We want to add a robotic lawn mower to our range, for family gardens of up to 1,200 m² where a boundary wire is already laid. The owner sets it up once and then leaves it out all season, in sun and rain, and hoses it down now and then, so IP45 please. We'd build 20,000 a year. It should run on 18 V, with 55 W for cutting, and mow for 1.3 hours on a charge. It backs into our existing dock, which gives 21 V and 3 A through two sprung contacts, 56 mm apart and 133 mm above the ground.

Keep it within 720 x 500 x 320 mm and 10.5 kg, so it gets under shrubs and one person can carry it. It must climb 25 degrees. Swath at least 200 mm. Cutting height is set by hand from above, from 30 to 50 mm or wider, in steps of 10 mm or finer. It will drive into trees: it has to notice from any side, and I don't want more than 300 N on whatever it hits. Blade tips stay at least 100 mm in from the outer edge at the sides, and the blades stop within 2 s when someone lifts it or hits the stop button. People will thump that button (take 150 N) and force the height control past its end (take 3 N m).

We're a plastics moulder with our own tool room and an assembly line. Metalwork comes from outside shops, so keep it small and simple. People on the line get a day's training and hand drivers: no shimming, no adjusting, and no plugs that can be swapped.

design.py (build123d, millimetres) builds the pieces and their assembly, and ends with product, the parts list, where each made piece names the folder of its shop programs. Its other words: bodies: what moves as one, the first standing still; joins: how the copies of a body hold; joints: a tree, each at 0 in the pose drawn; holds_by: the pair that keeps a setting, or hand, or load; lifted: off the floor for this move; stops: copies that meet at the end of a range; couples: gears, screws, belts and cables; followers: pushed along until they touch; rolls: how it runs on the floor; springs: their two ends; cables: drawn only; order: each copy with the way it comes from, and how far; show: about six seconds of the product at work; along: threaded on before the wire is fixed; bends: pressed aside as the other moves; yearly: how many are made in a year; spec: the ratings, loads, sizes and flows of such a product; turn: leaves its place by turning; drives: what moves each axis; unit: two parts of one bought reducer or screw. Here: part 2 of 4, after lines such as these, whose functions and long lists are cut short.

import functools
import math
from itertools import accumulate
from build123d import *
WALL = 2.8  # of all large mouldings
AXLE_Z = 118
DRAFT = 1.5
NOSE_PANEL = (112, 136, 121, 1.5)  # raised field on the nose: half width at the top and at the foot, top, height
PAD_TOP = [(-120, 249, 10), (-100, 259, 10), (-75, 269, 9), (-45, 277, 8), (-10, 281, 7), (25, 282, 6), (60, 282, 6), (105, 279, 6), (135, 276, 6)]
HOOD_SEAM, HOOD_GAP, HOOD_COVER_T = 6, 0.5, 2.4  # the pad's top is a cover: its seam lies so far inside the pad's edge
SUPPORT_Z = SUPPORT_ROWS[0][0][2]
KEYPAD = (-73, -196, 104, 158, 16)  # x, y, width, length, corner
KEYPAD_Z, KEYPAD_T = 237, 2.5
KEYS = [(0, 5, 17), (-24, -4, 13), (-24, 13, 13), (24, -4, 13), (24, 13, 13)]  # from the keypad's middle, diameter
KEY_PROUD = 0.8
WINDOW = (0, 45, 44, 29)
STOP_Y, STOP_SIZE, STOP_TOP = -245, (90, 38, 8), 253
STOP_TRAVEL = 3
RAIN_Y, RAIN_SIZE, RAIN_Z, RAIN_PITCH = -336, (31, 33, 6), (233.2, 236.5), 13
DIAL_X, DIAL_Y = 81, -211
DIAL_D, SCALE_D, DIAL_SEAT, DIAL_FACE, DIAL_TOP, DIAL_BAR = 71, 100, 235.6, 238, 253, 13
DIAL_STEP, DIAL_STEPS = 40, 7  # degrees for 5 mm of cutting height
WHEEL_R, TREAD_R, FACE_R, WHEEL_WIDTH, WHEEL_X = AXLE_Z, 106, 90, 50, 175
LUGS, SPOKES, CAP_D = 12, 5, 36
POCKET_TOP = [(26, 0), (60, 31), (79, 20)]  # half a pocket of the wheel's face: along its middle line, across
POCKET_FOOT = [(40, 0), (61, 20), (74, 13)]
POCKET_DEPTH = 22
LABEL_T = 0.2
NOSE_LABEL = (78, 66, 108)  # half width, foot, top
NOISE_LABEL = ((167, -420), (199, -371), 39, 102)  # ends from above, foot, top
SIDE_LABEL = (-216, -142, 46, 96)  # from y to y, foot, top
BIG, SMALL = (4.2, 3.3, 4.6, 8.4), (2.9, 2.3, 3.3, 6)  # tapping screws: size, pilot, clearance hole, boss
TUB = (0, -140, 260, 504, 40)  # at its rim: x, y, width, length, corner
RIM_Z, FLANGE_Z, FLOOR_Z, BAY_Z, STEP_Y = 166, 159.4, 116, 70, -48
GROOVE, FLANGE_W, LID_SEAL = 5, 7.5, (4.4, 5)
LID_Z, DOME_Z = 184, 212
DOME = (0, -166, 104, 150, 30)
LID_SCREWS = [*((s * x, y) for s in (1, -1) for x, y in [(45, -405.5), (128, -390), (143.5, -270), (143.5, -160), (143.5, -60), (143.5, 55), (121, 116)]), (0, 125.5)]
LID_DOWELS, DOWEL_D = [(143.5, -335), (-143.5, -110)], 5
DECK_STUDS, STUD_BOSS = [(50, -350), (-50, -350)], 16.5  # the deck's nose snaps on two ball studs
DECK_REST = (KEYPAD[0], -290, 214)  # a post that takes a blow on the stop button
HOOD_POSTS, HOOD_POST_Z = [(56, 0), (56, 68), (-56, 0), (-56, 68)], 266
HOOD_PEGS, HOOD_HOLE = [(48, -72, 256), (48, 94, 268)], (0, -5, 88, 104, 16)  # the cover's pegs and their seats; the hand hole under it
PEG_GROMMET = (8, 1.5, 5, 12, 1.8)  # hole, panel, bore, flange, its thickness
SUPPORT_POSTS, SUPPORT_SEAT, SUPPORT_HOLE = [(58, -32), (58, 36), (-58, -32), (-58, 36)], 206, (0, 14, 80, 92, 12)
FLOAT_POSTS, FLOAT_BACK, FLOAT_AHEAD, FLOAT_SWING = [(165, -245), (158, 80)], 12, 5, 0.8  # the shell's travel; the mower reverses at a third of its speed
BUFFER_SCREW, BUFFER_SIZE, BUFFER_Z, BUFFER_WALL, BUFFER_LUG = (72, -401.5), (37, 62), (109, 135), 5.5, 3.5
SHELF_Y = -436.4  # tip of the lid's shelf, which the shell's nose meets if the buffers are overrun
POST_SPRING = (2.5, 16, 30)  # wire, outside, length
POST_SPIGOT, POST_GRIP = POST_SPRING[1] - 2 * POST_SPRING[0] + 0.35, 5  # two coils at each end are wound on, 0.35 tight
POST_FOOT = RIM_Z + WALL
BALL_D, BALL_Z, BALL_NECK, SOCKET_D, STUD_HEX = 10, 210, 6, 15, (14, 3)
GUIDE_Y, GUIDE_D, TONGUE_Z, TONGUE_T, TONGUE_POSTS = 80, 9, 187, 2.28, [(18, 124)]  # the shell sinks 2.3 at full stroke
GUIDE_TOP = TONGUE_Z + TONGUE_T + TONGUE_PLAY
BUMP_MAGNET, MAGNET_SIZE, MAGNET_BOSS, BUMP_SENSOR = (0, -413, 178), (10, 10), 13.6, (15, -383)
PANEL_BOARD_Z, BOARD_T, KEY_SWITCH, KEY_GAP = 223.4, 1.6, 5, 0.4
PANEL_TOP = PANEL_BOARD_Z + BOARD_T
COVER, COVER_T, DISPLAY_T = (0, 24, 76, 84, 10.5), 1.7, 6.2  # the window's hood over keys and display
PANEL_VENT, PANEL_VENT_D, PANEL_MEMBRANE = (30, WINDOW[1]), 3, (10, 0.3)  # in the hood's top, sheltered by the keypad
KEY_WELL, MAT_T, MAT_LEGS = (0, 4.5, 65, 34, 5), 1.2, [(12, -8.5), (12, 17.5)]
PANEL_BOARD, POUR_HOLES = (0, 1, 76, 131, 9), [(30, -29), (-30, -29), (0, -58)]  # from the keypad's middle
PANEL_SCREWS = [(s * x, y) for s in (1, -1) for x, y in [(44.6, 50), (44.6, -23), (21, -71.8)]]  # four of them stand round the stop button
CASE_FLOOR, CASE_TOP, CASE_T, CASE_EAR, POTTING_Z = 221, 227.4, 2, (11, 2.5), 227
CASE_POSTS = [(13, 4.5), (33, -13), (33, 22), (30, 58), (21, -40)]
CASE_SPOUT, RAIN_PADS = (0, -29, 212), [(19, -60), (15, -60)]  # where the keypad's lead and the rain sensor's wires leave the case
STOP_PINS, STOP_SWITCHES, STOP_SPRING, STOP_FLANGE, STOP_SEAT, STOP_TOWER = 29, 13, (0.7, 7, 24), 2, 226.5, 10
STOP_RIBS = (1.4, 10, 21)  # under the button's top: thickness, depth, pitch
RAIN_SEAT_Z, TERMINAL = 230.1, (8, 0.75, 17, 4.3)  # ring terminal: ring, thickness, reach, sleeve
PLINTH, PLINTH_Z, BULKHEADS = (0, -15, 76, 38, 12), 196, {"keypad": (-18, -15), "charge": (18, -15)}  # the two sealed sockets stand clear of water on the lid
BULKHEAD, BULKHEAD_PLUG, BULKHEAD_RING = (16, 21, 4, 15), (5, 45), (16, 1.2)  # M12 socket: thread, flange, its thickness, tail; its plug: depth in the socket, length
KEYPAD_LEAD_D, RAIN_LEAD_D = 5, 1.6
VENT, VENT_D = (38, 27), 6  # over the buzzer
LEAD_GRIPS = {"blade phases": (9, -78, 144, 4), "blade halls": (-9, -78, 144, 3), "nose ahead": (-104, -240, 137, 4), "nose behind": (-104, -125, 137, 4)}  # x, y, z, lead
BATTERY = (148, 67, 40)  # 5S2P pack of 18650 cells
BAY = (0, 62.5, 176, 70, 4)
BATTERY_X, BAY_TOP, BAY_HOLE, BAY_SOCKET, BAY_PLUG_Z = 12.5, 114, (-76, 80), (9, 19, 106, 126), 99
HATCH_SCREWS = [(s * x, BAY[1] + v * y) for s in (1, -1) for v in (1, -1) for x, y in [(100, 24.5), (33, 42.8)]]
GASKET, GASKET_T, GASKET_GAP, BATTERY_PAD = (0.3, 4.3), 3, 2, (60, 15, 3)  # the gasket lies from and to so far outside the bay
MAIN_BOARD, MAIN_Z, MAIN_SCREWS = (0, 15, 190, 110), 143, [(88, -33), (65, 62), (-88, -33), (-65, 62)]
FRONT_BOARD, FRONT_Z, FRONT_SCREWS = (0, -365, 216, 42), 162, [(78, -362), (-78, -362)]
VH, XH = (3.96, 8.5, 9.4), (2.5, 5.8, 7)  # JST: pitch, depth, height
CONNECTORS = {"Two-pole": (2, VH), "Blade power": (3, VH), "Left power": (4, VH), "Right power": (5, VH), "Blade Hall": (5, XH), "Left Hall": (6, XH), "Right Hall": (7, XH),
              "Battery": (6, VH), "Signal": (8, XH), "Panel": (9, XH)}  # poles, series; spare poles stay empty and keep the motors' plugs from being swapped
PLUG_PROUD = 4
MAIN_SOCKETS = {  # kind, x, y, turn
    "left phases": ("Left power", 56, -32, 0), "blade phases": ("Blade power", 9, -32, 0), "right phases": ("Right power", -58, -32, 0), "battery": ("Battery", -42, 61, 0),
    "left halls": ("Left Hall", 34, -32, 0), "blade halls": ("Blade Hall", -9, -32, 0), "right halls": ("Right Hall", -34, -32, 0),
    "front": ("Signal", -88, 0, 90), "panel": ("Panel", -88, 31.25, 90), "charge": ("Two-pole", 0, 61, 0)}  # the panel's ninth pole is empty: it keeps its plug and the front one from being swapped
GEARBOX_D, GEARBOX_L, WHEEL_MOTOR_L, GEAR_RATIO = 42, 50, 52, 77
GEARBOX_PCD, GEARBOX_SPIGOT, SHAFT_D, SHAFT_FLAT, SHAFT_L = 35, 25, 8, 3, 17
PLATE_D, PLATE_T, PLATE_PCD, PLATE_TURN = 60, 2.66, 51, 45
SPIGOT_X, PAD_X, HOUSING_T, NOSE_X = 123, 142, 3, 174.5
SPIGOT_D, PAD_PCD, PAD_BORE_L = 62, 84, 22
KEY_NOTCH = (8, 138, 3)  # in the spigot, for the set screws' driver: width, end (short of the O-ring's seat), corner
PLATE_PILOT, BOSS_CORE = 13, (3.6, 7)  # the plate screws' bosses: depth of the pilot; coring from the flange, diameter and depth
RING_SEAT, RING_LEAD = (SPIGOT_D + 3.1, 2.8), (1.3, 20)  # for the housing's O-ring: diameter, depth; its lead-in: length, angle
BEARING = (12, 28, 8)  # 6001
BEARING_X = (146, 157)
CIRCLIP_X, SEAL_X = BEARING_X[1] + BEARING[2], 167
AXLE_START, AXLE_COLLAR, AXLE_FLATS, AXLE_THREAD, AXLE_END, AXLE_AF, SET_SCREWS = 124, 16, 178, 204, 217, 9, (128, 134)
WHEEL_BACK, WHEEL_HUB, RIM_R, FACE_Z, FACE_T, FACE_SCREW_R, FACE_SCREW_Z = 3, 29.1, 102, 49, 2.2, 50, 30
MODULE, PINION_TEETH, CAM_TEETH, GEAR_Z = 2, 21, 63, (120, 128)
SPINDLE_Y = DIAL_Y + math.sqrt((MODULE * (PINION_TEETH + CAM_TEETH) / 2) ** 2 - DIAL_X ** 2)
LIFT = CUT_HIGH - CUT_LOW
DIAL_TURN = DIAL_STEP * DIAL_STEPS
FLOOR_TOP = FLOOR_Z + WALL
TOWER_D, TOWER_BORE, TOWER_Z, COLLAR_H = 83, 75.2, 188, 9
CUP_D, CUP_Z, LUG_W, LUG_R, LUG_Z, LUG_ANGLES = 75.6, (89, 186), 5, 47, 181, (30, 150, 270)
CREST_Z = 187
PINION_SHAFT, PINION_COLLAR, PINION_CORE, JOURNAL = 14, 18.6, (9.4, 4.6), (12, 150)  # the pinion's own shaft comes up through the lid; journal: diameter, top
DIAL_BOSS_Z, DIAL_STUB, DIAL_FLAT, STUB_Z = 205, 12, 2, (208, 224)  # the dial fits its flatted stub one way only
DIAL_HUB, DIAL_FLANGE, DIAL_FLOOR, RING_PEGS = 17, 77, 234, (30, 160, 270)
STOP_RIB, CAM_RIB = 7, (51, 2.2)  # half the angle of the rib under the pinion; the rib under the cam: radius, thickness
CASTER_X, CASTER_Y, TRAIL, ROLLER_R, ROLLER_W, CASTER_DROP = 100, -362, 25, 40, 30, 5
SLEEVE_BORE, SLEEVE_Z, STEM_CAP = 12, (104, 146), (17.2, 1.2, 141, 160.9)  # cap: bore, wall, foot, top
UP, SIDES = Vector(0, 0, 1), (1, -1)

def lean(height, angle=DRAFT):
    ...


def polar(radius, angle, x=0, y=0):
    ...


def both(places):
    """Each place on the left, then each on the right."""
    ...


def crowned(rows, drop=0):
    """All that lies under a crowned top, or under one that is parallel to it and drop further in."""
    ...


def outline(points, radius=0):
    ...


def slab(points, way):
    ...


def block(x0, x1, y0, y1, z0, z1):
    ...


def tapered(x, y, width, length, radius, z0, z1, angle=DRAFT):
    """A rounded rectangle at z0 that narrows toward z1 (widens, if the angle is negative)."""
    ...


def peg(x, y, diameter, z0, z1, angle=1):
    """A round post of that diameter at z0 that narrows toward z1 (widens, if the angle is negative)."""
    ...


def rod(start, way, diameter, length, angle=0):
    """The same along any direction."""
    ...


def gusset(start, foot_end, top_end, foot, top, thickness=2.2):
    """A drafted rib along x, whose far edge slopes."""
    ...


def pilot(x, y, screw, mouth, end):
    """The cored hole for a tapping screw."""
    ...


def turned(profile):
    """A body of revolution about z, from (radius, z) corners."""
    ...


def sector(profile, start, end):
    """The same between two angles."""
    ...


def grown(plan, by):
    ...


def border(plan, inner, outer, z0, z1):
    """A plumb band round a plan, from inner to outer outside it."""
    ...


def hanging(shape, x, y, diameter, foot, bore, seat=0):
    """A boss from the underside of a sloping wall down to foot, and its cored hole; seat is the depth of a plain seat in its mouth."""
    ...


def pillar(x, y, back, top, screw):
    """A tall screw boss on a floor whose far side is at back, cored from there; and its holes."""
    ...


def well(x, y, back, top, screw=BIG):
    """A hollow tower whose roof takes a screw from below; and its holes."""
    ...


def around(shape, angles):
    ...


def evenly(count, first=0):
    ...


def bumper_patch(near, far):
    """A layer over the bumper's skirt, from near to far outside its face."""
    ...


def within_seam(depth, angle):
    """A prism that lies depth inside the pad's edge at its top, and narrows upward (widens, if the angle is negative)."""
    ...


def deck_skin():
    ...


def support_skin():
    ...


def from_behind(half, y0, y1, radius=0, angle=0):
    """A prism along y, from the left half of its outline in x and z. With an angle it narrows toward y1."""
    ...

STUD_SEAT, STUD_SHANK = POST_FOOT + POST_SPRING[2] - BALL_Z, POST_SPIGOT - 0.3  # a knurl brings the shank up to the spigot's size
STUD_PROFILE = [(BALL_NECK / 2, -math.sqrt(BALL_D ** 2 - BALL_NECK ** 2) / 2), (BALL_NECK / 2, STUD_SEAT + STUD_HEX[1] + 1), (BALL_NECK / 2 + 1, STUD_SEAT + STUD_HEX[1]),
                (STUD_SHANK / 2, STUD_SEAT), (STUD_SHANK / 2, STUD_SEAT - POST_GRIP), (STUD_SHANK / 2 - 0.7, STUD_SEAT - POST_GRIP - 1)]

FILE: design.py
def make_ball_stud():
    """The ball's middle is the origin. A spanner on its hexagon winds it into a spring."""
    with BuildPart() as stud:
        Sphere(BALL_D / 2)
        add(turned([(0, 0), (BALL_NECK / 2, 0), *STUD_PROFILE[1:], (0, STUD_PROFILE[-1][1])]))
        add(hexagon(STUD_HEX[0], STUD_SEAT, STUD_SEAT + STUD_HEX[1], 0))
    return stud.part


def make_nose_buffer():
    """A rubber loop between the tub's nose and the bumper, 5 short of it; its origin is the top of its screw's hole.

    The pair gives 26 N/mm. With the posts' 7 N/mm it stops the chassis from 0.5 m/s (0.95 J) in 11 mm and with 240 N, before the brakes help."""
    (width, length), tall = BUFFER_SIZE, BUFFER_Z[1] - BUFFER_Z[0]
    back = TUB[1] - plan_at(BUFFER_Z[1])[3] / 2 - BUFFER_SCREW[1] - 0.1
    loop = (0, back - length / 2, width, length, width / 2 - 0.5)
    with BuildPart() as buffer:
        add(tapered(*loop, 0, -tall, 0.5))
        add(tapered(*grown(loop, -BUFFER_WALL), 0, -tall, -0.5), mode=Mode.SUBTRACT)
        add(peg(0, 0, 14, 0, -BUFFER_LUG))
        add(peg(0, 0, BIG[2], 0, -BUFFER_LUG, 0), mode=Mode.SUBTRACT)
    return buffer.part


def coil(wire, outside, length):
    with BuildPart() as spring:
        with BuildSketch():
            Circle(outside / 2)
            Circle(outside / 2 - wire, mode=Mode.SUBTRACT)
        extrude(amount=length)
    return spring.part


def make_post_spring():
    return coil(*POST_SPRING)


def make_nose_label():
    half, foot, top = NOSE_LABEL
    with BuildPart() as label:
        add(from_behind([(half, foot), (half, top)], -480, -440, 2))
        add(bumper_patch(NOSE_PANEL[3] + 0.05, NOSE_PANEL[3] + 0.05 + LABEL_T), mode=Mode.INTERSECT)
    return label.part


def skirt_label(corners, inside):
    with BuildPart() as label:
        add(Solid.extrude(Face(outline(corners, 2)), inside))
        add(bumper_patch(0.05, 0.05 + LABEL_T), mode=Mode.INTERSECT)
    return label.part


def make_noise_label():
    a, b, foot, top = NOISE_LABEL
    return skirt_label([(x + 9, y - 6, z) for (x, y), z in ((a, foot), (b, foot), (b, top), (a, top))], (-18, 12, 0))


def make_rating_label():
    y0, y1, foot, top = SIDE_LABEL
    return skirt_label([(235, y0, foot - 4), (235, y1, foot), (235, y1, top), (235, y0, top - 2)], (-25, 0, 0))


def make_danger_label():
    y0, y1, foot, top = SIDE_LABEL
    return skirt_label([(-235, y0, top - 24), (-235, (y0 + y1) / 2, foot - 4), (-235, y1, top - 24), (-235, y1, top), (-235, y0, top)], (25, 0, 0))


# ---------------------------------------------------------------- deck and controls
def cup(x, y, bore, floor, thickness, hole):
    """A cup that hangs from the hood's floor, with a hole in its own; and its holes."""
    return peg(x, y, bore + 4.6, floor - thickness, 285, -1), [peg(x, y, bore, floor, 286, -1), peg(x, y, hole, floor + 1, floor - thickness - 1, 0)]


def make_deck():
    wall, seat = deck_skin(), KEYPAD_Z - KEYPAD_T
    rain = (0, RAIN_Y, *RAIN_SIZE)
    bosses = [*(hanging(wall, x, y, SOCKET_D + 3.6, BALL_Z - 5, SOCKET_D, 12) for x, y in DECK_STUDS), hanging(wall, *DECK_REST[:2], BIG[3], DECK_REST[2], 4.6)]
    cups = [*(cup(x, y, 9.8, HOOD_POST_Z + WALL, WALL, BIG[2]) for x, y in HOOD_POSTS), *(cup(x, y, PEG_GROMMET[3] + 1, z, PEG_GROMMET[1], PEG_GROMMET[0]) for x, y, z in both(HOOD_PEGS))]
    with BuildPart() as deck:
        add(wall)
        add([boss for boss, _ in bosses])
        # the hood's cover lies in a rebate, over the deck's screws and a hand hole
        add([shape for shape, _ in cups])
        add([within_seam(HOOD_SEAM, -DRAFT).cut(crowned(PAD_TOP, HOOD_COVER_T)), tapered(*HOOD_HOLE, 255, 290, -1), *(hole for _, holes in cups for hole in holes)], mode=Mode.SUBTRACT)
        # raised seats for the keypad, the dial and the rain sensor
        add([tapered(*grown(KEYPAD, 5), 232.5, KEYPAD_Z - 0.3, 25), peg(DIAL_X, DIAL_Y, SCALE_D + 9, 232.5, DIAL_SEAT, 35),
             tapered(*grown(rain, 4), 229, RAIN_Z[0], 30).split(Plane((0, RAIN_Y, 230.5), z_dir=(0, -0.07, 1)))])
        add([tapered(*grown(KEYPAD, 0.2), seat, 240, -3), peg(DIAL_X, DIAL_Y, SCALE_D - 2, DIAL_SEAT - WALL, 226, -20), tapered(0, RAIN_Y + 7, 28, 30, 4, RAIN_SEAT_Z, 225, -10),
             tapered(*grown(rain, 0.3), RAIN_Z[0], 236, -10)], mode=Mode.SUBTRACT)
        add([tapered(*grown(KEYPAD, -1.2), 233, PANEL_TOP, 1), peg(DIAL_X, DIAL_Y, DIAL_FLANGE + 5, DIAL_SEAT - 1, DIAL_FLOOR - WALL, 5), peg(DIAL_X, DIAL_Y, DIAL_HUB + 5.6, DIAL_FLOOR, DIAL_BOSS_Z, 0.6)])
        add([tapered(*grown(KEYPAD, -3.5), 220, 240, -0.6), *(hole for _, hole in bosses), *(peg(x, RAIN_Y, 4.4, 226, 236, 0) for x in (RAIN_PITCH / 2, -RAIN_PITCH / 2))], mode=Mode.SUBTRACT)
        # the dial's recess and bearing, whose foot holds the O-ring down; holes for the scale ring's pegs
        add([peg(DIAL_X, DIAL_Y, DIAL_FLANGE + 1, DIAL_FLOOR, 240, -1), peg(DIAL_X, DIAL_Y, DIAL_HUB + 0.5, STUB_Z[0] - 0.5, 240, -0.6), peg(DIAL_X, DIAL_Y, PINION_SHAFT + 0.6, DIAL_BOSS_Z, STUB_Z[0], 0),
             *(peg(*polar(SCALE_D / 2 - 5, a, DIAL_X, DIAL_Y), 3.2, 232, 237, 0) for a in RING_PEGS)], mode=Mode.SUBTRACT)
        # ledges that take a blow on the stop button
        add([tapered(KEYPAD[0] + side * (STOP_SIZE[0] / 2 + 0.8), STOP_Y, 7.6, 22, 0, PANEL_TOP, seat - STOP_FLANGE - STOP_TRAVEL, 1) for side in SIDES])
    return deck.part


def make_hood_cover():
    """It is prised off its four pegs to reach the deck's screws and the two plugs."""
    plate = (within_seam(HOOD_SEAM + HOOD_GAP, DRAFT) & crowned(PAD_TOP)).cut(crowned(PAD_TOP, HOOD_COVER_T)).solid()
    pegs = [hanging(plate, x, y, PEG_GROMMET[2] + 0.4, z - 5, 2.6) for x, y, z in both(HOOD_PEGS)]
    with BuildPart() as cover:
        add(plate)
        add([shape for shape, _ in pegs])
        add([hole for _, hole in pegs], mode=Mode.SUBTRACT)
    return cover.part


def make_hood_support():
    """Screwed to the lid from above; the deck is screwed to its towers. The plugs stand in the hole of its floor."""
    posts = [*(pillar(x, y, SUPPORT_Z, HOOD_POST_Z, BIG) for x, y in HOOD_POSTS), *(well(x, y, SUPPORT_Z, SUPPORT_SEAT) for x, y in SUPPORT_POSTS)]
    with BuildPart() as support:
        add(support_skin())
        add([shape for shapes, _ in posts for shape in shapes])
        add([tapered(*SUPPORT_HOLE, SUPPORT_Z - 1, SUPPORT_Z + 5, -1), *(hole for _, holes in posts for hole in holes)], mode=Mode.SUBTRACT)
    return support.part


def make_keypad():
    """Its top face is z = 0."""
    x, y, width, length = WINDOW
    foot = PANEL_TOP - KEYPAD_Z
    with BuildPart() as keypad:
        with BuildSketch():
            RectangleRounded(*KEYPAD[2:])
            with Locations((x, y)):
                RectangleRounded(width, length, 1, mode=Mode.SUBTRACT)
            with Locations((0, STOP_Y - KEYPAD[1])):
                RectangleRounded(STOP_SIZE[0] + 0.5, STOP_SIZE[1] + 0.5, STOP_SIZE[2] + 0.25, mode=Mode.SUBTRACT)
            for x, y, size in KEYS:
                with Locations((x, y)):
                    Circle(size / 2, mode=Mode.SUBTRACT)
        extrude(amount=-KEYPAD_T)
        x, y = PANEL_SCREWS[1]
        add(tapered(0, y, 2 * x, 1.6, 0, -1, CASE_TOP + 1.5 - KEYPAD_Z, 1))  # rib behind the stop button
        for x, y in PANEL_SCREWS:
            add(peg(x, y, SMALL[3], foot, -1, -1))
            add(pilot(x, y, SMALL, foot, -2.2), mode=Mode.SUBTRACT)
    return keypad.part


def case_room():
    """The room in the panel case, round the board's posts and the stop button's towers; z as in the mower."""
    x, y, foot = CASE_SPOUT
    room = tapered(*grown(PANEL_BOARD, 0.6), CASE_FLOOR, CASE_TOP, -1).fuse(peg(x, y, 12, CASE_FLOOR + 0.5, foot + CASE_T, 3))
    return room.cut(*(peg(u, v, 3, CASE_FLOOR - 1, PANEL_BOARD_Z) for u, v in both(CASE_POSTS)), *(peg(side * STOP_PINS, STOP_Y - KEYPAD[1], STOP_TOWER, CASE_FLOOR - 1, CASE_TOP + 1, 0.6) for side in SIDES))


def case_lead_holes():
    return [peg(*CASE_SPOUT[:2], KEYPAD_LEAD_D + 0.1, CASE_SPOUT[2] - 1, PANEL_BOARD_Z, 0), *(peg(x, y, RAIN_LEAD_D + 0.1, CASE_FLOOR - CASE_T - 1, PANEL_BOARD_Z, 0) for x, y in RAIN_PADS)]


def make_panel_case():
    """The tray in which the panel board is potted. Its ears and the keypad clamp the deck between them, and rain drains between the ears."""
    outside, (ear, ear_t), (x, y, foot), stop = grown(PANEL_BOARD, 0.6 + CASE_T), CASE_EAR, CASE_SPOUT, STOP_Y - KEYPAD[1]
    with BuildPart() as case:
        add([tapered(*outside, PANEL_TOP, z, 1) for z in (CASE_FLOOR - CASE_T, CASE_TOP)])
        add([peg(x, y, 12 + 2 * CASE_T, CASE_FLOOR, foot, 3), *(tapered(u, v, ear, ear, 1.5, PANEL_TOP, PANEL_TOP - ear_t, 1) for u, v in PANEL_SCREWS)])
        add([case_room(), *case_lead_holes(), *(peg(u, v, SMALL[2], PANEL_TOP - ear_t, PANEL_TOP, 0) for u, v in PANEL_SCREWS)], mode=Mode.SUBTRACT)
        for side in SIDES:  # a guide for the button's pin, and a seat for its spring
            add([peg(side * STOP_PINS, stop, 4.3, CASE_FLOOR - CASE_T, CASE_TOP, -0.5), peg(side * STOP_PINS, stop, STOP_SPRING[1] + 0.3, STOP_SEAT, CASE_TOP, 0)], mode=Mode.SUBTRACT)
    return case.part


def make_potting():
    """Resin, poured until it covers the board, the foot of the window's hood and the feet of the stop switches."""
    with BuildPart() as resin:
        add(case_room().split(Plane.XY.offset(POTTING_Z), Keep.BOTTOM))
        add([make_panel_board().moved(Pos(*PANEL_BOARD[:2], PANEL_BOARD_Z)), tapered(*COVER, PANEL_TOP, CASE_TOP, 1), *case_lead_holes(),
             *(tapered(side * STOP_SWITCHES, STOP_Y - KEYPAD[1], 8.5, 8.5, 0, PANEL_TOP, CASE_TOP, 0) for side in SIDES)], mode=Mode.SUBTRACT)
    return resin.part


def make_key_mat():
    """Five soft keys, each with a pip over its switch. Its skirt seals in the window's groove, 20 % squeezed. The keypad's top face is z = 0."""
    board, under = PANEL_TOP - KEYPAD_Z, -KEYPAD_T - MAT_T
    with BuildPart() as mat:
        with BuildSketch(Plane.XY.offset(under)):
            with Locations(KEY_WELL[:2]):
                RectangleRounded(*grown(KEY_WELL, 5)[2:])
        extrude(amount=MAT_T)
        add([peg(x, y, size - 0.5, -KEYPAD_T, KEY_PROUD) for x, y, size in KEYS])
        fillet(mat.edges().group_by(Axis.Z)[-1], 0.6)
        add(border(KEY_WELL, 1.1, 3.1, under - 2, under))
        add([peg(x, y, 3.5, under, board + KEY_SWITCH + KEY_GAP) for x, y, _ in KEYS])
        add([peg(x, y, 3.5, under, board - 0.2) for x, y in both(MAT_LEGS)])
    return mat.part


def make_window():
    """A clear hood, bonded to the panel board and potted in with it, that keeps rain off display and keys.
    It breathes through a membrane, so that cooling air does not pull the keys down. The keypad's top face is z = 0."""
    board, top, pane = PANEL_TOP - KEYPAD_Z, -KEYPAD_T - MAT_T, grown((*WINDOW, 1), -0.2)
    with BuildPart() as window:
        add([tapered(*COVER, board, top, 1), tapered(*pane, top, 0, 1)])
        add([tapered(*grown(COVER, -COVER_T), board, top - COVER_T, 1), tapered(*grown(pane, -COVER_T), top - COVER_T, -COVER_T, 1)], mode=Mode.SUBTRACT)
        add(tapered(*grown(KEY_WELL, 4.3), top - 1, top - 4.3, 1))
        add([tapered(*KEY_WELL, top - 4.3, top, -1), border(KEY_WELL, 1.3, 2.9, top - 3, top)], mode=Mode.SUBTRACT)
        add(peg(*PANEL_VENT, PANEL_VENT_D, top, top - COVER_T, -1), mode=Mode.SUBTRACT)
    return window.part


def make_display():
    """128 x 64 chip-on-glass module with its backlight; it stands on the panel board."""
    *_, width, length = WINDOW
    with BuildPart() as display:
        with BuildSketch():
            Rectangle(width + 8, length + 7)
        extrude(amount=DISPLAY_T)
    return display.part


def make_stop_button():
    """Its origin lies in the keypad's top face."""
    top, board, cap = STOP_TOP - KEYPAD_Z, PANEL_TOP - KEYPAD_Z, (0, 0, *STOP_SIZE)
    with BuildPart() as button:
        add(tapered(*cap, -KEYPAD_T, top, 1))
        fillet(button.edges().group_by(Axis.Z)[-1], 3.5)
        with BuildSketch(Plane.XY.offset(-KEYPAD_T)):
            RectangleRounded(STOP_SIZE[0] - 12, STOP_SIZE[1] + 4, 2)
            with Locations(*((x, y - STOP_Y + KEYPAD[1]) for x, y in both(PANEL_SCREWS[2:3]))):  # clear of the keypad's front bosses
                Rectangle(9, 9, mode=Mode.SUBTRACT)
            RectangleRounded(*STOP_SIZE)
        extrude(amount=-STOP_FLANGE)
        add(tapered(*grown(cap, -2.3), -KEYPAD_T - STOP_FLANGE, top - 2.5, 1.5), mode=Mode.SUBTRACT)
        for side in (1, -1):
            add(peg(side * STOP_PINS, 0, 3.8, board - 2.5, top - 2, -0.5))  # guide pin inside a spring
            add(peg(side * STOP_SWITCHES, 0, 3.6, board + 12, top - 2, -0.5))  # presses a switch
        thick, deep, pitch = STOP_RIBS
        add([tapered(0, 0, 2 * pitch, thick, 0, top - deep, top - 2, -0.5), *(tapered(k * pitch, 0, thick, STOP_SIZE[1] - 3, 0, top - deep, top - 2, -0.5) for k in (-1, 0, 1))])
    return button.part


def make_stop_spring():
    return coil(*STOP_SPRING)


def make_stop_switch():
    with BuildPart() as case:
        add(block(-4.25, 4.25, -4.25, 4.25, 0, 8.5))
        add(block(-1.6, 1.6, -1.6, 1.6, 1, 9), mode=Mode.SUBTRACT)
    return case.part


def make_stop_plunger():
    with BuildPart() as plunger:
        add(block(-1.5, 1.5, -1.5, 1.5, 4.5, 12))
    return plunger.part


def make_rain_block():
    with BuildPart() as rain:
        add(tapered(0, 0, *RAIN_SIZE, 0, RAIN_Z[1] - RAIN_Z[0], 8))
        fillet(rain.edges().group_by(Axis.Z)[-1], 1.5)
        with GridLocations(RAIN_PITCH, 1, 2, 1):
            Hole(2.1, 5)
    return rain.part


def make_ring_terminal():
    """M4; its lead leaves along +x."""
    ring, t, reach, sleeve = TERMINAL
    with BuildPart() as terminal:
        add([peg(0, 0, ring, 0, t, 0), block(0, 8, -1.4, 1.4, 0, t), rod((7, 0, sleeve / 2 + 0.1), (1, 0, 0), sleeve, reach - 7)])
        Hole(2.15, 2)
    return terminal.part


def make_scale_ring():
    """It lies over the dial's flange; three unevenly spaced pegs clock it."""
    t = DIAL_FACE - DIAL_SEAT
    with BuildPart() as ring:
        add(turned([(DIAL_D / 2 + 0.5, 0), (SCALE_D / 2, 0), (SCALE_D / 2, t), (DIAL_D / 2 + 0.5, t)]))
        add([peg(*polar(SCALE_D / 2 - 5, a), 3, 0, -2.5, 5) for a in RING_PEGS])
        with BuildSketch(Plane.XY.offset(t)):
            for k in range(2 * DIAL_STEPS + 1):  # a long tick for every 5 mm, a short one between
                with PolarLocations(43, 1, 90 + k * DIAL_STEP / 2):
                    Rectangle(5 if k % 2 else 9, 1.2)
        extrude(amount=-0.4, mode=Mode.SUBTRACT)
    return ring.part


def hexagon(flats, z0, z1, angle):
    return Solid.make_loft([outline([(*polar(size / math.sqrt(3), a), z) for a in evenly(6)]) for size, z in ((flats, z0), (flats - 2 * lean(z1 - z0, angle), z1))], ruled=True)


def flatted_stub(size, top):
    """The stub on the pinion's shaft or, a little larger, the room for it in the dial."""
    foot = STUB_Z[0]
    return peg(0, 0, size, foot, top, 0.6).split(Plane((size / 2 - DIAL_FLAT, 0, foot), z_dir=Vector(1, 0, 0).rotate(Axis.Y, -0.6)), Keep.BOTTOM)


def make_dial():
    under, foot, core = DIAL_SEAT + 0.2, STUB_Z[0] + 0.3, DIAL_TOP - 2.5
    with BuildPart() as dial:
        add(tapered(0, 0, DIAL_BAR + 1, DIAL_D - 1.5, 6, DIAL_FACE - 1, DIAL_TOP, 3))
        fillet(dial.edges().group_by(Axis.Z)[-1], 1)
        add([peg(0, 0, DIAL_D + 0.1, DIAL_FLOOR + 0.2, DIAL_FACE + 0.3, 2), peg(0, 0, DIAL_FLANGE, DIAL_FLOOR + 0.2, DIAL_SEAT - 0.2, 2)])
        add(peg(0, 0, DIAL_D - 5, DIAL_FLOOR, under, 2), mode=Mode.SUBTRACT)
        add(peg(0, 0, DIAL_HUB, foot, under, -0.6))
        add([flatted_stub(DIAL_STUB + 0.2, under), peg(0, 0, DIAL_STUB + 2.2, foot, foot + 1.5, 45), flatted_stub(DIAL_STUB + 0.2, core) & tapered(0, 0, DIAL_BAR - 4.5, DIAL_HUB, 0, under, core, 0.7),
             *(tapered(0, y, DIAL_BAR - 4.5, 22, 1, under, core, 0.7) for y in (-20, 20))], mode=Mode.SUBTRACT)
        with BuildSketch(Plane.XY.offset(DIAL_TOP)):
            Polygon((-2.5, 22), (2.5, 22), (0, 28), align=None)  # the pointer
        extrude(amount=-0.4, mode=Mode.SUBTRACT)
    return dial.part


# ---------------------------------------------------------------- chassis
def plan_at(z):
    return grown(TUB, -lean(RIM_Z - z))


def tub_body(depth):
    with BuildPart() as body:
        add(tapered(*grown(plan_at(RIM_Z + depth), -depth), RIM_Z + depth, BAY_Z + depth))
        step = STEP_Y + depth
        add(slab([(-150, y, z) for y, z in [(step, FLOOR_Z + depth), (step + 3, BAY_Z - 2), (-420, BAY_Z - 2), (-420, FLOOR_Z + depth)]], (300, 0, 0)), mode=Mode.SUBTRACT)
    return body.part.solid()


def flange(z, ears):
    """The plate round the rim, with an ear for each screw or post."""
    with BuildSketch(Plane.XY.offset(z)) as plate:
        with Locations(TUB[:2]):
            RectangleRounded(*grown(TUB, FLANGE_W + 0.3)[2:])
        for x, y, size in ears:
            inside = Vector(max(-90, min(90, x)), max(-352, min(FLOAT_POSTS[1][1], y)))
            SlotCenterPoint(((Vector(x, y) + inside) / 2), (x, y), size)
        with Locations(TUB[:2]):
            RectangleRounded(*grown(TUB, -1.5)[2:], mode=Mode.SUBTRACT)
    return plate.sketch

@functools.cache
def tub_blank():
    """The tub without the pads that the side cores form, and with stock in the caster sleeves."""
    plate = flange(FLANGE_Z, [*((x, y, 13) for x, y in LID_SCREWS + LID_DOWELS), *((x, y, 10) for x, y in both([BUFFER_SCREW]))])
    seat = FLANGE_Z + 3
    with BuildPart() as tub:
        add(tub_body(0))
        add(tub_body(WALL), mode=Mode.SUBTRACT)
        extrude(plate, amount=3)
        add(tapered(*grown(TUB, FLANGE_W), seat, RIM_Z).cut(tapered(*grown(TUB, -1.5), seat, RIM_Z, 0)))
        add(tapered(*grown(TUB, GROOVE), seat, RIM_Z, -1).cut(tapered(*grown(TUB, 0.2), seat, RIM_Z, 1)), mode=Mode.SUBTRACT)  # groove for the seal
        add([peg(x, y, 9, seat, RIM_Z) for x, y in LID_SCREWS + LID_DOWELS])
        add([*(peg(x, y, BIG[2], FLANGE_Z, RIM_Z, 0) for x, y in LID_SCREWS), *(peg(x, y, DOWEL_D + 0.3, FLANGE_Z, RIM_Z, 0) for x, y in LID_DOWELS)], mode=Mode.SUBTRACT)
        # bosses from which the nose buffers hang
        for x, y in both([BUFFER_SCREW]):
            add([peg(x, y, BIG[3], BUFFER_Z[1], FLANGE_Z + 1, -0.6), tapered(x, y + 7, 1.8, 9, 0, BUFFER_Z[1], FLANGE_Z + 1, -0.6)])
            add(pilot(x, y, BIG, BUFFER_Z[1], FLANGE_Z), mode=Mode.SUBTRACT)
        # battery bay, open downward
        add(tapered(*grown(BAY, WALL), BAY_Z + 1, BAY_TOP + WALL, 1))
        add([tapered(*BAY, BAY_Z, BAY_TOP, 1), tapered(*BAY_HOLE, BAY_SOCKET[0] + 0.3, BAY_SOCKET[1] + 3.8, 0, BAY_TOP - 1, BAY_TOP + 4, 0)], mode=Mode.SUBTRACT)
        for x, y in HATCH_SCREWS:
            if y > BAY[1] + BAY[3] / 2:  # a bridge from the bay to the rear wall
                add(tapered(x, y - 1.4, BIG[3], 9.6, 1, BAY_Z + 14, BAY_Z + 1, -1))
            else:
                add(peg(x, y, BIG[3], BAY_Z + 14, BAY_Z + 1, -1))
            if y < BAY[1] - BAY[3] / 2:  # a rib to the bay's front wall
                add(tapered(x, y + 4.5, 3, 4, 0, BAY_Z + 13, BAY_Z + 1, -1))
        add([pilot(x, y, BIG, BAY_Z, BAY_Z + 12) for x, y in HATCH_SCREWS], mode=Mode.SUBTRACT)
        # tower for the motor cup, slotted for its lugs, and the collar for the bellows
        add([peg(0, SPINDLE_Y, TOWER_D, FLOOR_TOP - 1, TOWER_Z, 0.5), peg(0, SPINDLE_Y, TOWER_D - 0.6, FLOOR_Z + 1, FLOOR_Z - COLLAR_H, 1)])
        slot = tapered(TOWER_D / 2, 0, 14, LUG_W + 0.3, 0, LUG_Z - LIFT - LUG_W / 2 - 1.5, TOWER_Z + 1, -0.3)
        add([peg(0, SPINDLE_Y, TOWER_BORE, FLOOR_Z - COLLAR_H, TOWER_Z, -0.5), *(s.moved(Pos(0, SPINDLE_Y)) for s in around(slot, LUG_ANGLES))], mode=Mode.SUBTRACT)
        # the pinion's journal, and a block whose ends stop it
        add(peg(DIAL_X, DIAL_Y, JOURNAL[0], FLOOR_TOP - 1, JOURNAL[1], 0.5))
        add(peg(DIAL_X, DIAL_Y, 7, FLOOR_Z, JOURNAL[1] - 2.5, 0.6), mode=Mode.SUBTRACT)
        crown = GEAR_Z[1] - 3.6
        add(sector([(12.4, FLOOR_TOP - 1), (15.8, FLOOR_TOP - 1), (15.7, crown), (12.5, crown)], DIAL_TURN + STOP_RIB + 0.2, 359.8 - STOP_RIB).moved(Pos(DIAL_X, DIAL_Y)))
        # with the cam's rib laid against this block and the pinion's against its own, the gears mesh one way only
        add(tapered(-CAM_RIB[1] - 0.8, SPINDLE_Y + CAM_RIB[0], CAM_RIB[1], 8, 0, FLOOR_TOP - 1, crown, 1))
        # caster sleeves
        for x in (CASTER_X, -CASTER_X):
            add([peg(x, CASTER_Y, 18.6, FLOOR_Z + 1, z, 0.6) for z in SLEEVE_Z])
            add([rib.moved(Pos(x, CASTER_Y)) for rib in around(gusset(7, 19, 8, FLOOR_TOP - 1, SLEEVE_Z[1] - 4), evenly(4, 45))])
            add(tapered(x, CASTER_Y + 5.4, 2.4, 63.4, 0, FLOOR_TOP - 1, FLOOR_TOP + 17, 0.8))  # from the nose wall to the first floor rib
            add(peg(x, CASTER_Y, SLEEVE_BORE - 1.2, *SLEEVE_Z, -0.6), mode=Mode.SUBTRACT)
        posts = [pillar(x, y, BAY_TOP if y > 0 else BAY_Z, MAIN_Z, SMALL) for x, y in MAIN_SCREWS] + [pillar(x, y, FLOOR_Z, FRONT_Z, SMALL) for x, y in FRONT_SCREWS]
        posts += [([peg(x, y, SMALL[3], leaf_root().Z, FLOOR_TOP - 1, -1)], [pilot(x, y, SMALL, leaf_root().Z, FLOOR_TOP + 0.5)]) for x, y in leaf_screws()]
        add([shape for shapes, _ in posts for shape in shapes])
        add([hole for _, holes in posts for hole in holes], mode=Mode.SUBTRACT)
        # ribs across the floor
        add([tapered(0, y, plan_at(FLOOR_Z)[2] - 2.5, 2.2, 0, FLOOR_TOP - 1, FLOOR_TOP + 7, 1) for y in (-325, -275, -105, -70)])
        # forks in whose narrowing slots the leads are wedged
        for x, y, z, lead in LEAD_GRIPS.values():
            add(tapered(x, y, 13, 2.6, 0, FLOOR_TOP - 1, z + 6, 0.8))
            add(tapered(x, y, lead - 0.6, 8, 0, z - 5, z + 7, -4), mode=Mode.SUBTRACT)
    return tub.part


def drive_place(side):
    """z runs outward along the axle from the middle of the mower, y is up."""
    return Plane((0, 0, AXLE_Z), x_dir=(0, side, 0), z_dir=(side, 0, 0)).location


def pad_bore():
    return peg(0, 0, SPIGOT_D + 0.3, PAD_X, PAD_X - PAD_BORE_L, 0.6)


def make_tub():
    root = plan_at(FLANGE_Z)[2] / 2 - 2.3
    screws = [polar(PAD_PCD / 2, a) for a in evenly(4, 45)]
    pads = [peg(0, 0, SPIGOT_D + 7.5, PAD_X, root, -1), *(peg(x, y, BIG[3], PAD_X, root, -1) for x, y in screws), *around(tapered(SPIGOT_D / 2 + 6, 0, 8, 2, 0, PAD_X - 1, root, -1), evenly(4, 45))]
    seat = [peg(0, 0, RING_SEAT[0], PAD_X, PAD_X - RING_SEAT[1], 0), peg(0, 0, RING_SEAT[0] + 2 * lean(*RING_LEAD), PAD_X, PAD_X - RING_SEAT[1], RING_LEAD[1])]
    holes = [pad_bore(), *seat, *(pilot(x, y, BIG, PAD_X, PAD_X - 12) for x, y in screws)]
    with BuildPart() as tub:
        add(tub_blank())
        add([pad.moved(drive_place(side)) for side in (1, -1) for pad in pads])
        add([hole.moved(drive_place(side)) for side in (1, -1) for hole in holes], mode=Mode.SUBTRACT)
        add([peg(side * CASTER_X, CASTER_Y, SLEEVE_BORE, *SLEEVE_Z, 0) for side in SIDES], mode=Mode.SUBTRACT)  # H7 for the bushes
    return tub.part


def make_lid():
    """No screw passes through it: all that stands on it is fixed from outside."""
    plate = flange(RIM_Z, [*((x, y, 13) for x, y in LID_SCREWS + LID_DOWELS), *((x, y, POST_SPRING[1] + 6) for x, y in both(FLOAT_POSTS))])
    roof, stud = LID_Z - WALL, BALL_Z + STUD_SEAT
    with BuildPart() as lid:
        add([tapered(*TUB, RIM_Z, LID_Z), tapered(*DOME, LID_Z - 1, DOME_Z, 3)])
        fillet(lid.edges().group_by(Axis.Z)[-1] + lid.faces().filter_by_position(Axis.Z, LID_Z - 0.1, LID_Z + 0.1)[0].outer_wire().edges(), 3)
        add(tapered(*PLINTH, LID_Z - 1, PLINTH_Z, 3))
        extrude(plate, amount=WALL)
        add([gusset(122, abs(x) + 1, 128.5, RIM_Z + 1, LID_Z - 3.5).rotate(Axis.Z, 180 * (x < 0)).moved(Pos(0, y + v)) for x, y in both(FLOAT_POSTS) for v in (-9.6, 9.6)])
        # a shelf at the nose: its tip ends the shell's stroke, and two cheeks stop the magnet's boss when the shell swings
        front, tip, cheek = TUB[1] - TUB[3] / 2, BUMP_MAGNET[1] - FLOAT_AHEAD - 3, MAGNET_BOSS / 2 + lean(GUIDE_Y - BUMP_MAGNET[1], FLOAT_SWING) + 0.05
        half = [(45, front + 1), (45, BUMP_MAGNET[1] - 6), (cheek + 4, SHELF_Y)]
        add(slab([(x, y, RIM_Z) for x, y in [*half, *((-x, y) for x, y in half[::-1])]], (0, 0, WALL)))
        for side in SIDES:
            add(tapered(side * (cheek + 1.3), (front + tip) / 2 + 1, 2.8, front - tip + 2, 0, RIM_Z + 1, LID_Z, 0.6))
            add([gusset(cheek + 1, cheek + 16, cheek + 3, RIM_Z + 1, LID_Z - 1).rotate(Axis.Z, 90 - 90 * side).moved(Pos(0, BUMP_MAGNET[1] + v)) for v in (-FLOAT_AHEAD, FLOAT_AHEAD)])
        add([tapered(*grown(TUB, -WALL), RIM_Z, roof), tapered(*grown(DOME, -WALL), roof - 1, DOME_Z - WALL, 3), tapered(*grown(PLINTH, -WALL), roof - 1, PLINTH_Z - WALL, 3)], mode=Mode.SUBTRACT)
        add([peg(x, y, BIG[3], RIM_Z + 16, RIM_Z + 1, -1) for x, y in LID_SCREWS])
        add([pilot(x, y, BIG, RIM_Z, RIM_Z + 14) for x, y in LID_SCREWS], mode=Mode.SUBTRACT)
        for x, y in LID_DOWELS:
            add([peg(x, y, DOWEL_D, RIM_Z, RIM_Z - 4.5, 0.6), peg(x, y, DOWEL_D - 0.2, RIM_Z - 4.5, RIM_Z - 6, 30)])
        # spigots for the spring posts
        for x, y in both(FLOAT_POSTS):
            add([peg(x, y, POST_SPIGOT, RIM_Z + 1, POST_FOOT + POST_GRIP, 0), peg(x, y, POST_SPIGOT, POST_FOOT + POST_GRIP, POST_FOOT + POST_GRIP + 1.5, 25)])
            add(peg(x, y, POST_SPIGOT - 5.4, RIM_Z, POST_FOOT + POST_GRIP - 1), mode=Mode.SUBTRACT)
        # ring that keeps the cam down, notched for the blade motor's leads
        ring = peg(0, SPINDLE_Y, 88.6, CREST_Z + 0.4, DOME_Z - 1, -0.6).cut(peg(0, SPINDLE_Y, 84.6, CREST_Z, DOME_Z, 0.6))
        add(ring.cut(tapered(0, SPINDLE_Y + 43, 20, 20, 0, CREST_Z, DOME_Z + 1, 1)))
        # bearing for the pinion's shaft, with a lead-in and a seat for its O-ring
        add(peg(DIAL_X, DIAL_Y, 21.6, DIAL_BOSS_Z, LID_Z - 1, -0.5))
        add([peg(DIAL_X, DIAL_Y, PINION_SHAFT + 0.65, roof, DIAL_BOSS_Z, 0.5), peg(DIAL_X, DIAL_Y, PINION_SHAFT + 2, roof, roof + 1.5, 30),
             peg(DIAL_X, DIAL_Y, PINION_SHAFT + 3.2, DIAL_BOSS_Z, DIAL_BOSS_Z - 2.7, 0)], mode=Mode.SUBTRACT)
        # pin that guides the shell's tongue
        add([peg(0, GUIDE_Y, GUIDE_D, LID_Z - 1, GUIDE_TOP, 0), peg(0, GUIDE_Y, BIG[3], roof - 8, roof + 1, -1)])
        add(pilot(0, GUIDE_Y, BIG, GUIDE_TOP, roof - 6), mode=Mode.SUBTRACT)
        # blind bosses for the hood's support and the deck's ball studs, and the deck's rest
        add([*(peg(x, y, BIG[3] + 0.6, SUPPORT_SEAT - WALL, LID_Z - 1, -0.6) for x, y in SUPPORT_POSTS), *(peg(x, y, STUD_BOSS, stud, LID_Z - 1, -1) for x, y in DECK_STUDS),
             peg(*DECK_REST[:2], 12, DECK_REST[2], LID_Z - 1, -1)])
        add([*(pilot(x, y, BIG, SUPPORT_SEAT - WALL, LID_Z + 0.5) for x, y in SUPPORT_POSTS), peg(*DECK_REST[:2], 7.2, DECK_REST[2] - WALL, roof - 1, -1)], mode=Mode.SUBTRACT)
        for x, y in DECK_STUDS:
            add([peg(x, y, STUD_SHANK - 0.05, stud, stud - 6.5, 0), peg(x, y, STUD_SHANK, stud - 6.5 - WALL, roof - 1, -1)], mode=Mode.SUBTRACT)
        add([peg(*VENT, VENT_D, roof - 1, LID_Z + 1, 0), *(peg(x, y, BULKHEAD[0] + 0.2, PLINTH_Z - WALL - 1, PLINTH_Z + 1, 0) for x, y in BULKHEADS.values())], mode=Mode.SUBTRACT)
    return lid.part


def make_lid_seal():
    """Closed-cell foam, drawn free: the lid presses it down by 28 %."""
    with BuildPart() as seal:
        with BuildSketch():
            RectangleRounded(*grown(TUB, 0.4 + LID_SEAL[0])[2:])
            RectangleRounded(*grown(TUB, 0.4)[2:], mode=Mode.SUBTRACT)
        extrude(amount=LID_SEAL[1])
    return seal.part


def make_hatch():
    """Its origin lies in the tub's underside, in the middle of the bay. With eight screws, 70 apart at most, its edge bows under 0.2 of the gasket's 1 mm squeeze."""
    screws = [(x, y - BAY[1]) for x, y in HATCH_SCREWS]
    with BuildPart() as hatch:
        with BuildSketch(Plane.XY.offset(-GASKET_GAP)):
            RectangleRounded(BAY[2] + 38, BAY[3] + 25, 14)
        extrude(amount=-WALL)
        add([peg(x, y, 7, -GASKET_GAP, 0, 0) for x, y in screws])
        add([peg(x, y, BIG[2], -6, 1, 0) for x, y in screws], mode=Mode.SUBTRACT)
        add(tapered(0, 0, *grown(BAY, -0.4)[2:], -GASKET_GAP, 2).cut(tapered(0, 0, *grown(BAY, -2.4)[2:], -GASKET_GAP, 2, -DRAFT)))
        add([tapered(x, 0, 2, BAY[3] - 3, 0, -GASKET_GAP, 2) for x in (-33, 0, 33, 66)])
        add(tapered(BATTERY_X - BATTERY[0] / 2 - 1.5, 0, 2.4, BAY[3] - 12, 0, -GASKET_GAP, 12, 1))  # stop for the battery
    return hatch.part


def make_hatch_gasket():
    with BuildPart() as gasket:
        with BuildSketch():
            RectangleRounded(*grown(BAY, GASKET[1])[2:])
            RectangleRounded(*grown(BAY, GASKET[0])[2:], mode=Mode.SUBTRACT)
        extrude(amount=GASKET_T)
    return gasket.part


def make_battery():
    with BuildPart() as battery:
        with BuildSketch():
            RectangleRounded(*BATTERY[:2], 4)
        extrude(amount=BATTERY[2])
        fillet(battery.edges().group_by(Axis.Z)[-1] + battery.edges().group_by(Axis.Z)[0], 2)
    return battery.part


def make_bay_socket():
    """Its flange lies on the bay's roof, and two ears snap under it."""
    depth, width, foot, top = BAY_SOCKET
    half, roof = width / 2, BAY_TOP + WALL
    ear = [(half - 0.5, foot), (half + 1.4, foot), (half + 2.4, BAY_TOP - 0.1), (half + 1.8, BAY_TOP - 0.1), (half + 1.8, roof - 0.5), (half + 0.9, roof - 0.5), (half + 0.7, foot + 1.2), (half - 0.5, foot + 1.2)]
    with BuildPart() as socket:
        add([block(-depth / 2, depth / 2, -half, half, foot, top), block(-depth / 2 - 1.5, depth / 2 + 1.5, -half - 3, half + 3, roof, roof + 1.5)])
        add(around(slab([(-2.5, y, z) for y, z in ear], (5, 0, 0)), (0, 180)))
        add(bay_plug_body(0), mode=Mode.SUBTRACT)
    return socket.part


def bay_plug_body(play):
    """As plug_body, for the battery's own plug."""
    a, b = BAY_SOCKET[0] / 2 - 1.4 + play, BAY_SOCKET[1] / 2 - 1 + play
    return block(-a, a, -b, b, BAY_PLUG_Z, BAY_TOP + 3).fuse(block(0, a + 0.6, -1 - play, 1 + play, BAY_PLUG_Z, BAY_TOP + 3))


def make_bay_plug():
    with BuildPart() as plug:
        add(bay_plug_body(0.02))
    return plug.part


def make_battery_pad():
    with BuildPart() as pad:
        with BuildSketch():
            RectangleRounded(*BATTERY_PAD[:2], 3)
        extrude(amount=BATTERY_PAD[2])
    return pad.part


def bare_board(width, length, corner, holes, more=()):
    with BuildPart() as board:
        with BuildSketch():
            RectangleRounded(width, length, corner)
            for x, y, size in (*holes, *more):
                with Locations((x, y)):
                    Circle(size / 2, mode=Mode.SUBTRACT)
        extrude(amount=BOARD_T)
    return board.part


MAIN_OUTLINE = (*MAIN_BOARD[2:], 3, [(x - MAIN_BOARD[0], y - MAIN_BOARD[1], 3.2) for x, y in MAIN_SCREWS])
FRONT_OUTLINE = (*FRONT_BOARD[2:], 10, [(x - FRONT_BOARD[0], y - FRONT_BOARD[1], 3.2) for x, y in FRONT_SCREWS])
PANEL_OUTLINE = (*PANEL_BOARD[2:], [(x, y - PANEL_BOARD[1], size) for x, y, size in [*both([(STOP_PINS, STOP_Y - KEYPAD[1], STOP_TOWER + 0.4)]), *((x, y, 4) for x, y in POUR_HOLES)]])


def post_holes(sockets, middle):
    """Holes for the square posts of the VH sockets."""
    return [(x + (k - (poles - 1) / 2) * series[0] - middle[0], y - middle[1], 1.7) for kind, x, y, _ in sockets for poles, series in [CONNECTORS[kind]] if series == VH for k in range(poles)]


def make_main_board():
    return bare_board(*MAIN_OUTLINE, post_holes(MAIN_SOCKETS.values(), MAIN_BOARD))


def make_front_board():
    return bare_board(*FRONT_OUTLINE)


def make_panel_board():
    return bare_board(*PANEL_OUTLINE)


def plug_body(kind, play):
    """The room in a socket or, a little larger, the plug that grips in it; a rib keys it."""
    poles, (pitch, depth, tall) = CONNECTORS[kind]
    half = poles * pitch / 2 + play
    return block(-half, half, 1.4 - depth / 2 - play, depth / 2 - 1 + play, 2, tall + PLUG_PROUD).fuse(block(-0.6 - play, 0.6 + play, 0.6 - depth / 2 - play, 0, 2, tall + PLUG_PROUD))


def make_socket(kind):
    poles, (pitch, depth, tall) = CONNECTORS[kind]
    with BuildPart() as socket:
        add(block(-poles * pitch / 2 - 1, poles * pitch / 2 + 1, -depth / 2, depth / 2, 0, tall))
        add(plug_body(kind, 0), mode=Mode.SUBTRACT)
    return socket.part


def make_plug(kind):
    with BuildPart() as plug:
        add(plug_body(kind, 0.02))
    return plug.part


def make_bulkhead_socket():
    """M12, A-coded (IEC 61076-2-101), with its leads potted in. Its flange lies on z = 0, over a groove for the O-ring."""
    (size, flange_d, flange_t, tail), deep, cord = BULKHEAD, BULKHEAD_PLUG[0], BULKHEAD_RING[1]
    r, groove = size / 2, size / 2 + 1.3 * cord
    with BuildPart() as socket:
        add(turned([(0, -tail), (r, -tail), (r, 0.78 * cord), (groove, 0.78 * cord), (groove, 0), (flange_d / 2, 0), (flange_d / 2, flange_t), (6, flange_t), (6, -deep), (4.2, -deep), (4.2, flange_t - 0.6), (0, flange_t - 0.6)]))
        add(block(-0.5, 0.5, 3.5, 4.3, -deep, flange_t), mode=Mode.SUBTRACT)  # keyway
    return socket.part


def make_bulkhead_plug():
    """Moulded on its lead, and drawn in one with its screw ring; z = 0 is the ring's front end."""
    length = BULKHEAD_PLUG[1]
    with BuildPart() as plug:
        add(turned([(4.35, 0), (6, 0), (6, 9), (7.5, 9), (7.5, 20), (7, 20), (7, length - 10), (4.5, length), (0, length), (0, 9), (4.35, 9)]))
        add(block(-0.3, 0.3, 3.8, 4.5, 0, 9))  # key
    return plug.part


def make_peg_grommet():
    hole, panel, bore, lip, t = PEG_GROMMET
    return make_turned([(bore / 2, t), (lip / 2, t), (lip / 2, 0), (hole / 2, 0), (hole / 2, -panel), (lip / 2, -panel), (lip / 2, -panel - t), (bore / 2, -panel - t)])


# ---------------------------------------------------------------- wheel drive
def flatted_shaft(z0, z1, flat):
    """An 8 mm motor shaft whose flat looks along +y."""
    return peg(0, 0, SHAFT_D, z0, z1, 0).cut(block(-5, 5, SHAFT_FLAT, 5, *flat))


def make_gearbox():
    """Ring gear housing; its front face is z = 0."""
    r = GEARBOX_D / 2
    with BuildPart() as gearbox:
        add(turned([(SHAFT_D / 2 + 0.05, 2.5), (GEARBOX_SPIGOT / 2, 2.5), (GEARBOX_SPIGOT / 2, 0), (r - 0.4, 0), (r, -0.4), (r, -GEARBOX_L), (r - 4, -GEARBOX_L), (r - 4, -10), (SHAFT_D / 2 + 0.05, -10)]))
        with PolarLocations(GEARBOX_PCD / 2, 4, 45):
            Cylinder(2, 16, mode=Mode.SUBTRACT)
    return gearbox.part


def make_gearbox_output():
    """Three planet carriers and the output shaft."""
    with BuildPart() as output:
        add([flatted_shaft(-GEARBOX_L + 10, SHAFT_L, (4, SHAFT_L)), *(peg(0, 0, GEARBOX_D - 9, z, z - 3, 0) for z in (-10.1, -23, -36))])
        add([peg(*polar(10, a), 12, z, z - 8, 0) for a in evenly(3) for z in (-13.1, -26, -39)])
    return output.part


def motor_case(diameter, length):
    """A brushless motor's can with both end shields; its front face is z = 0."""
    r, bore = diameter / 2, SHAFT_D / 2 + 0.05
    return turned([(bore, 0), (r, 0), (r, 1.5 - length), (r - 1.5, -length), (0, -length), (0, 2 - length), (bore, 2 - length), (bore, 8 - length), (r - 2, 8 - length), (r - 2, -8), (bore, -8)])


def make_stator(diameter, length):
    with BuildPart() as stator:
        with BuildSketch(Plane.XY.offset(-11)):
            Circle(diameter / 2 - 2)
            Circle(diameter / 4 + 0.5, mode=Mode.SUBTRACT)
            with PolarLocations(diameter / 4 + 2, 9):
                Rectangle(diameter / 5, 1.5, mode=Mode.SUBTRACT)
        extrude(amount=22 - length)
    return stator.part


def make_wheel_motor():
    with BuildPart() as case:
        add(motor_case(GEARBOX_D, WHEEL_MOTOR_L))
    return case.part


def make_wheel_rotor():
    """Magnet rotor with the gearbox's first sun."""
    with BuildPart() as rotor:
        add([peg(0, 0, SHAFT_D, 2.2 - WHEEL_MOTOR_L, 0.2, 0), peg(0, 0, GEARBOX_D / 2, -8.2, 8.2 - WHEEL_MOTOR_L, 0), peg(0, 0, 7.4, 0, 9.5, 0)])
    return rotor.part


def make_motor_plate():
    with BuildPart() as plate:
        with BuildSketch():
            Circle(PLATE_D / 2)
            Circle(GEARBOX_SPIGOT / 2 + 0.1, mode=Mode.SUBTRACT)
            with PolarLocations(GEARBOX_PCD / 2, 4, 45):
                Circle(2.15, mode=Mode.SUBTRACT)
            with PolarLocations(PLATE_PCD / 2, 4, PLATE_TURN):
                Circle(SMALL[2] / 2, mode=Mode.SUBTRACT)
        extrude(amount=PLATE_T)
    return plate.part


HOUSING_SEAT = BEARING[1] - 0.08  # press fit of the 6001 bearings and the shaft seal
HOUSING_BORES = [(PAD_X, BEARING_X[0] + BEARING[2]), (NOSE_X, BEARING_X[1])]  # mouth, shoulder


def housing_blank():
    """As moulded, with stock in both bearing seats; z as on the axle."""
    face, seat, bosses = PAD_X + HOUSING_T, HOUSING_SEAT, circle(PLATE_PCD, 4, PLATE_TURN)
    width, end, corner = KEY_NOTCH
    notch = outline([(side * (width / 2 + lean(end - z)), 0, z) for side, z in ((1, end), (-1, end), (-1, SPIGOT_X - width), (1, SPIGOT_X - width))], corner)
    with BuildPart() as housing:
        with BuildSketch(Plane.XY.offset(PAD_X)):
            RectangleRounded(75, 75, 8)
            with PolarLocations(PAD_PCD / 2, 4, 45):
                Circle(BIG[2] / 2, mode=Mode.SUBTRACT)
        extrude(amount=HOUSING_T)
        add(peg(0, 0, SPIGOT_D, PAD_X, SPIGOT_X, 0.6).cut(peg(0, 0, SPIGOT_D - 5.6, PAD_X, SPIGOT_X, -0.6)))
        add(around(Solid.extrude(Face(notch), (0, SPIGOT_D, 0)), evenly(4)), mode=Mode.SUBTRACT)
        add([peg(x, y, SMALL[3] + 1, SPIGOT_X, PAD_X, -0.6) for x, y in bosses])
        add(peg(0, 0, seat + 6.6, face, NOSE_X, 0.6))
        add(around(gusset(15, 34, 16, face, NOSE_X - 2), evenly(8, 22.5)))
        add([peg(0, 0, seat - 3, PAD_X, NOSE_X, 0), *(peg(0, 0, seat - 0.5, *bore, 0.6) for bore in HOUSING_BORES),
             *(pilot(x, y, SMALL, SPIGOT_X, SPIGOT_X + PLATE_PILOT) for x, y in bosses), *(peg(x, y, BOSS_CORE[0], face, face - BOSS_CORE[1]) for x, y in bosses)], mode=Mode.SUBTRACT)
    return housing.part


def make_axle_housing():
    with BuildPart() as housing:
        add(housing_blank())
        for mouth, shoulder in HOUSING_BORES:
            add([peg(0, 0, HOUSING_SEAT, mouth, shoulder, 0), peg(0, 0, HOUSING_SEAT + 1, mouth, mouth + math.copysign(1, shoulder - mouth), 45)], mode=Mode.SUBTRACT)
    return housing.part


AXLE_PROFILE = [(AXLE_COLLAR / 2 - 0.5, AXLE_START), (AXLE_COLLAR / 2, AXLE_START + 0.5), (AXLE_COLLAR / 2, BEARING_X[0]), (BEARING[0] / 2, BEARING_X[0]), (BEARING[0] / 2, AXLE_THREAD - 1),
                (BEARING[0] / 2 - 0.6, AXLE_THREAD), (4, AXLE_THREAD), (4, AXLE_END - 0.8), (3.2, AXLE_END)]
AXLE_GROOVES = [(CIRCLIP_X, 1.1, 11.5), (AXLE_THREAD, 2, 6.4)]  # DIN 471 ring, thread relief: start, width, diameter
AXLE_BORE, AXLE_LEAD = 15, 0.5  # for the gearbox's shaft: depth, lead-in


def make_axle():
    with BuildPart() as axle:
        add(turned([(0, AXLE_START), *AXLE_PROFILE, (0, AXLE_END)]))
        add([turned([(d / 2, z), (9, z), (9, z + w), (d / 2, z + w)]) for z, w, d in AXLE_GROOVES], mode=Mode.SUBTRACT)
        add([peg(0, 0, SHAFT_D + 0.03, AXLE_START, AXLE_START + AXLE_BORE, 0), peg(0, 0, SHAFT_D + 2 * AXLE_LEAD, AXLE_START, AXLE_START + 2 * AXLE_LEAD, 45)], mode=Mode.SUBTRACT)
        add([block(-7, 7, side * AXLE_AF / 2, side * 7, AXLE_FLATS, AXLE_END) for side in (1, -1)], mode=Mode.SUBTRACT)
        add([rod((0, 0, z), (0, 1, 0), 4, 9) for z in SET_SCREWS], mode=Mode.SUBTRACT)  # M4
    return axle.part


def make_wheel():
    """z = 0 is the tyre's inner edge."""
    back, top, bowl = WHEEL_BACK + WALL, WHEEL_WIDTH, FACE_R + 0.5
    with BuildPart() as wheel:
        add(turned([(0, WHEEL_BACK), (bowl + 1.7, WHEEL_BACK), (bowl + 2.2, top - 2.4), (RIM_R - 2.7, top - 2.4), (RIM_R - 2.2, 0), (RIM_R, 0), (RIM_R - 0.5, top),
                    (bowl + 1, top), (bowl, top - 1), (bowl - 0.5, back), (9.3, back), (9, WHEEL_HUB), (0, WHEEL_HUB)]))
        add(around(Solid.make_loft([outline([(8, -w, z), (bowl + 0.6, -w, z), (bowl + 0.6, w, z), (8, w, z)]) for w, z in ((1.15, back - 1), (0.85, 22))], ruled=True), evenly(SPOKES, 90)))
        for a in evenly(SPOKES, 90):
            tower, holes = well(*polar(FACE_SCREW_R, a), WHEEL_BACK, FACE_SCREW_Z, SMALL)
            add(tower)
            add(holes, mode=Mode.SUBTRACT)
        with BuildSketch():
            Circle(BEARING[0] / 2 + 0.05)
            Rectangle(20, AXLE_AF + 0.1, mode=Mode.INTERSECT)
        extrude(amount=WHEEL_HUB, mode=Mode.SUBTRACT)
    return wheel.part


def make_tyre():
    middle = 27

    def lug(z0, z1):
        return Solid.make_loft([outline([(TREAD_R - 2, -w - 1.5, z), (tip, -w, z), (tip, w, z), (TREAD_R - 2, w + 1.5, z)]) for z, w, tip in ((z0, 4, WHEEL_R), (z1, 3.6, WHEEL_R - 0.4))], ruled=True)

    with BuildPart() as tyre:
        add(turned([(RIM_R, 0), (TREAD_R - 0.4, 0), (TREAD_R, middle), (TREAD_R - 0.4, WHEEL_WIDTH - 1.5), (TREAD_R - 2, WHEEL_WIDTH), (RIM_R - 0.5, WHEEL_WIDTH)]))
        add([*around(lug(middle, WHEEL_WIDTH - 2), evenly(LUGS)), *around(lug(middle, 1), evenly(LUGS, 180 / LUGS))])
    return tyre.part


def pocket(z0, z1, wall):
    """A pocket of the wheel's face between two heights, grown by wall."""
    sections = []
    for z in (z0, z1):
        share = (FACE_Z - z) / POCKET_DEPTH
        half = [(a + (c - a) * share, b + (d - b) * share) for (a, b), (c, d) in zip(POCKET_TOP, POCKET_FOOT)]
        wire = outline([(x, y, z) for x, y in [*half, *((x, -y) for x, y in half[:0:-1])]], 3)
        sections.append(wire.offset_2d(wall) if wall else wire)
    return Solid.make_loft(sections, ruled=True)
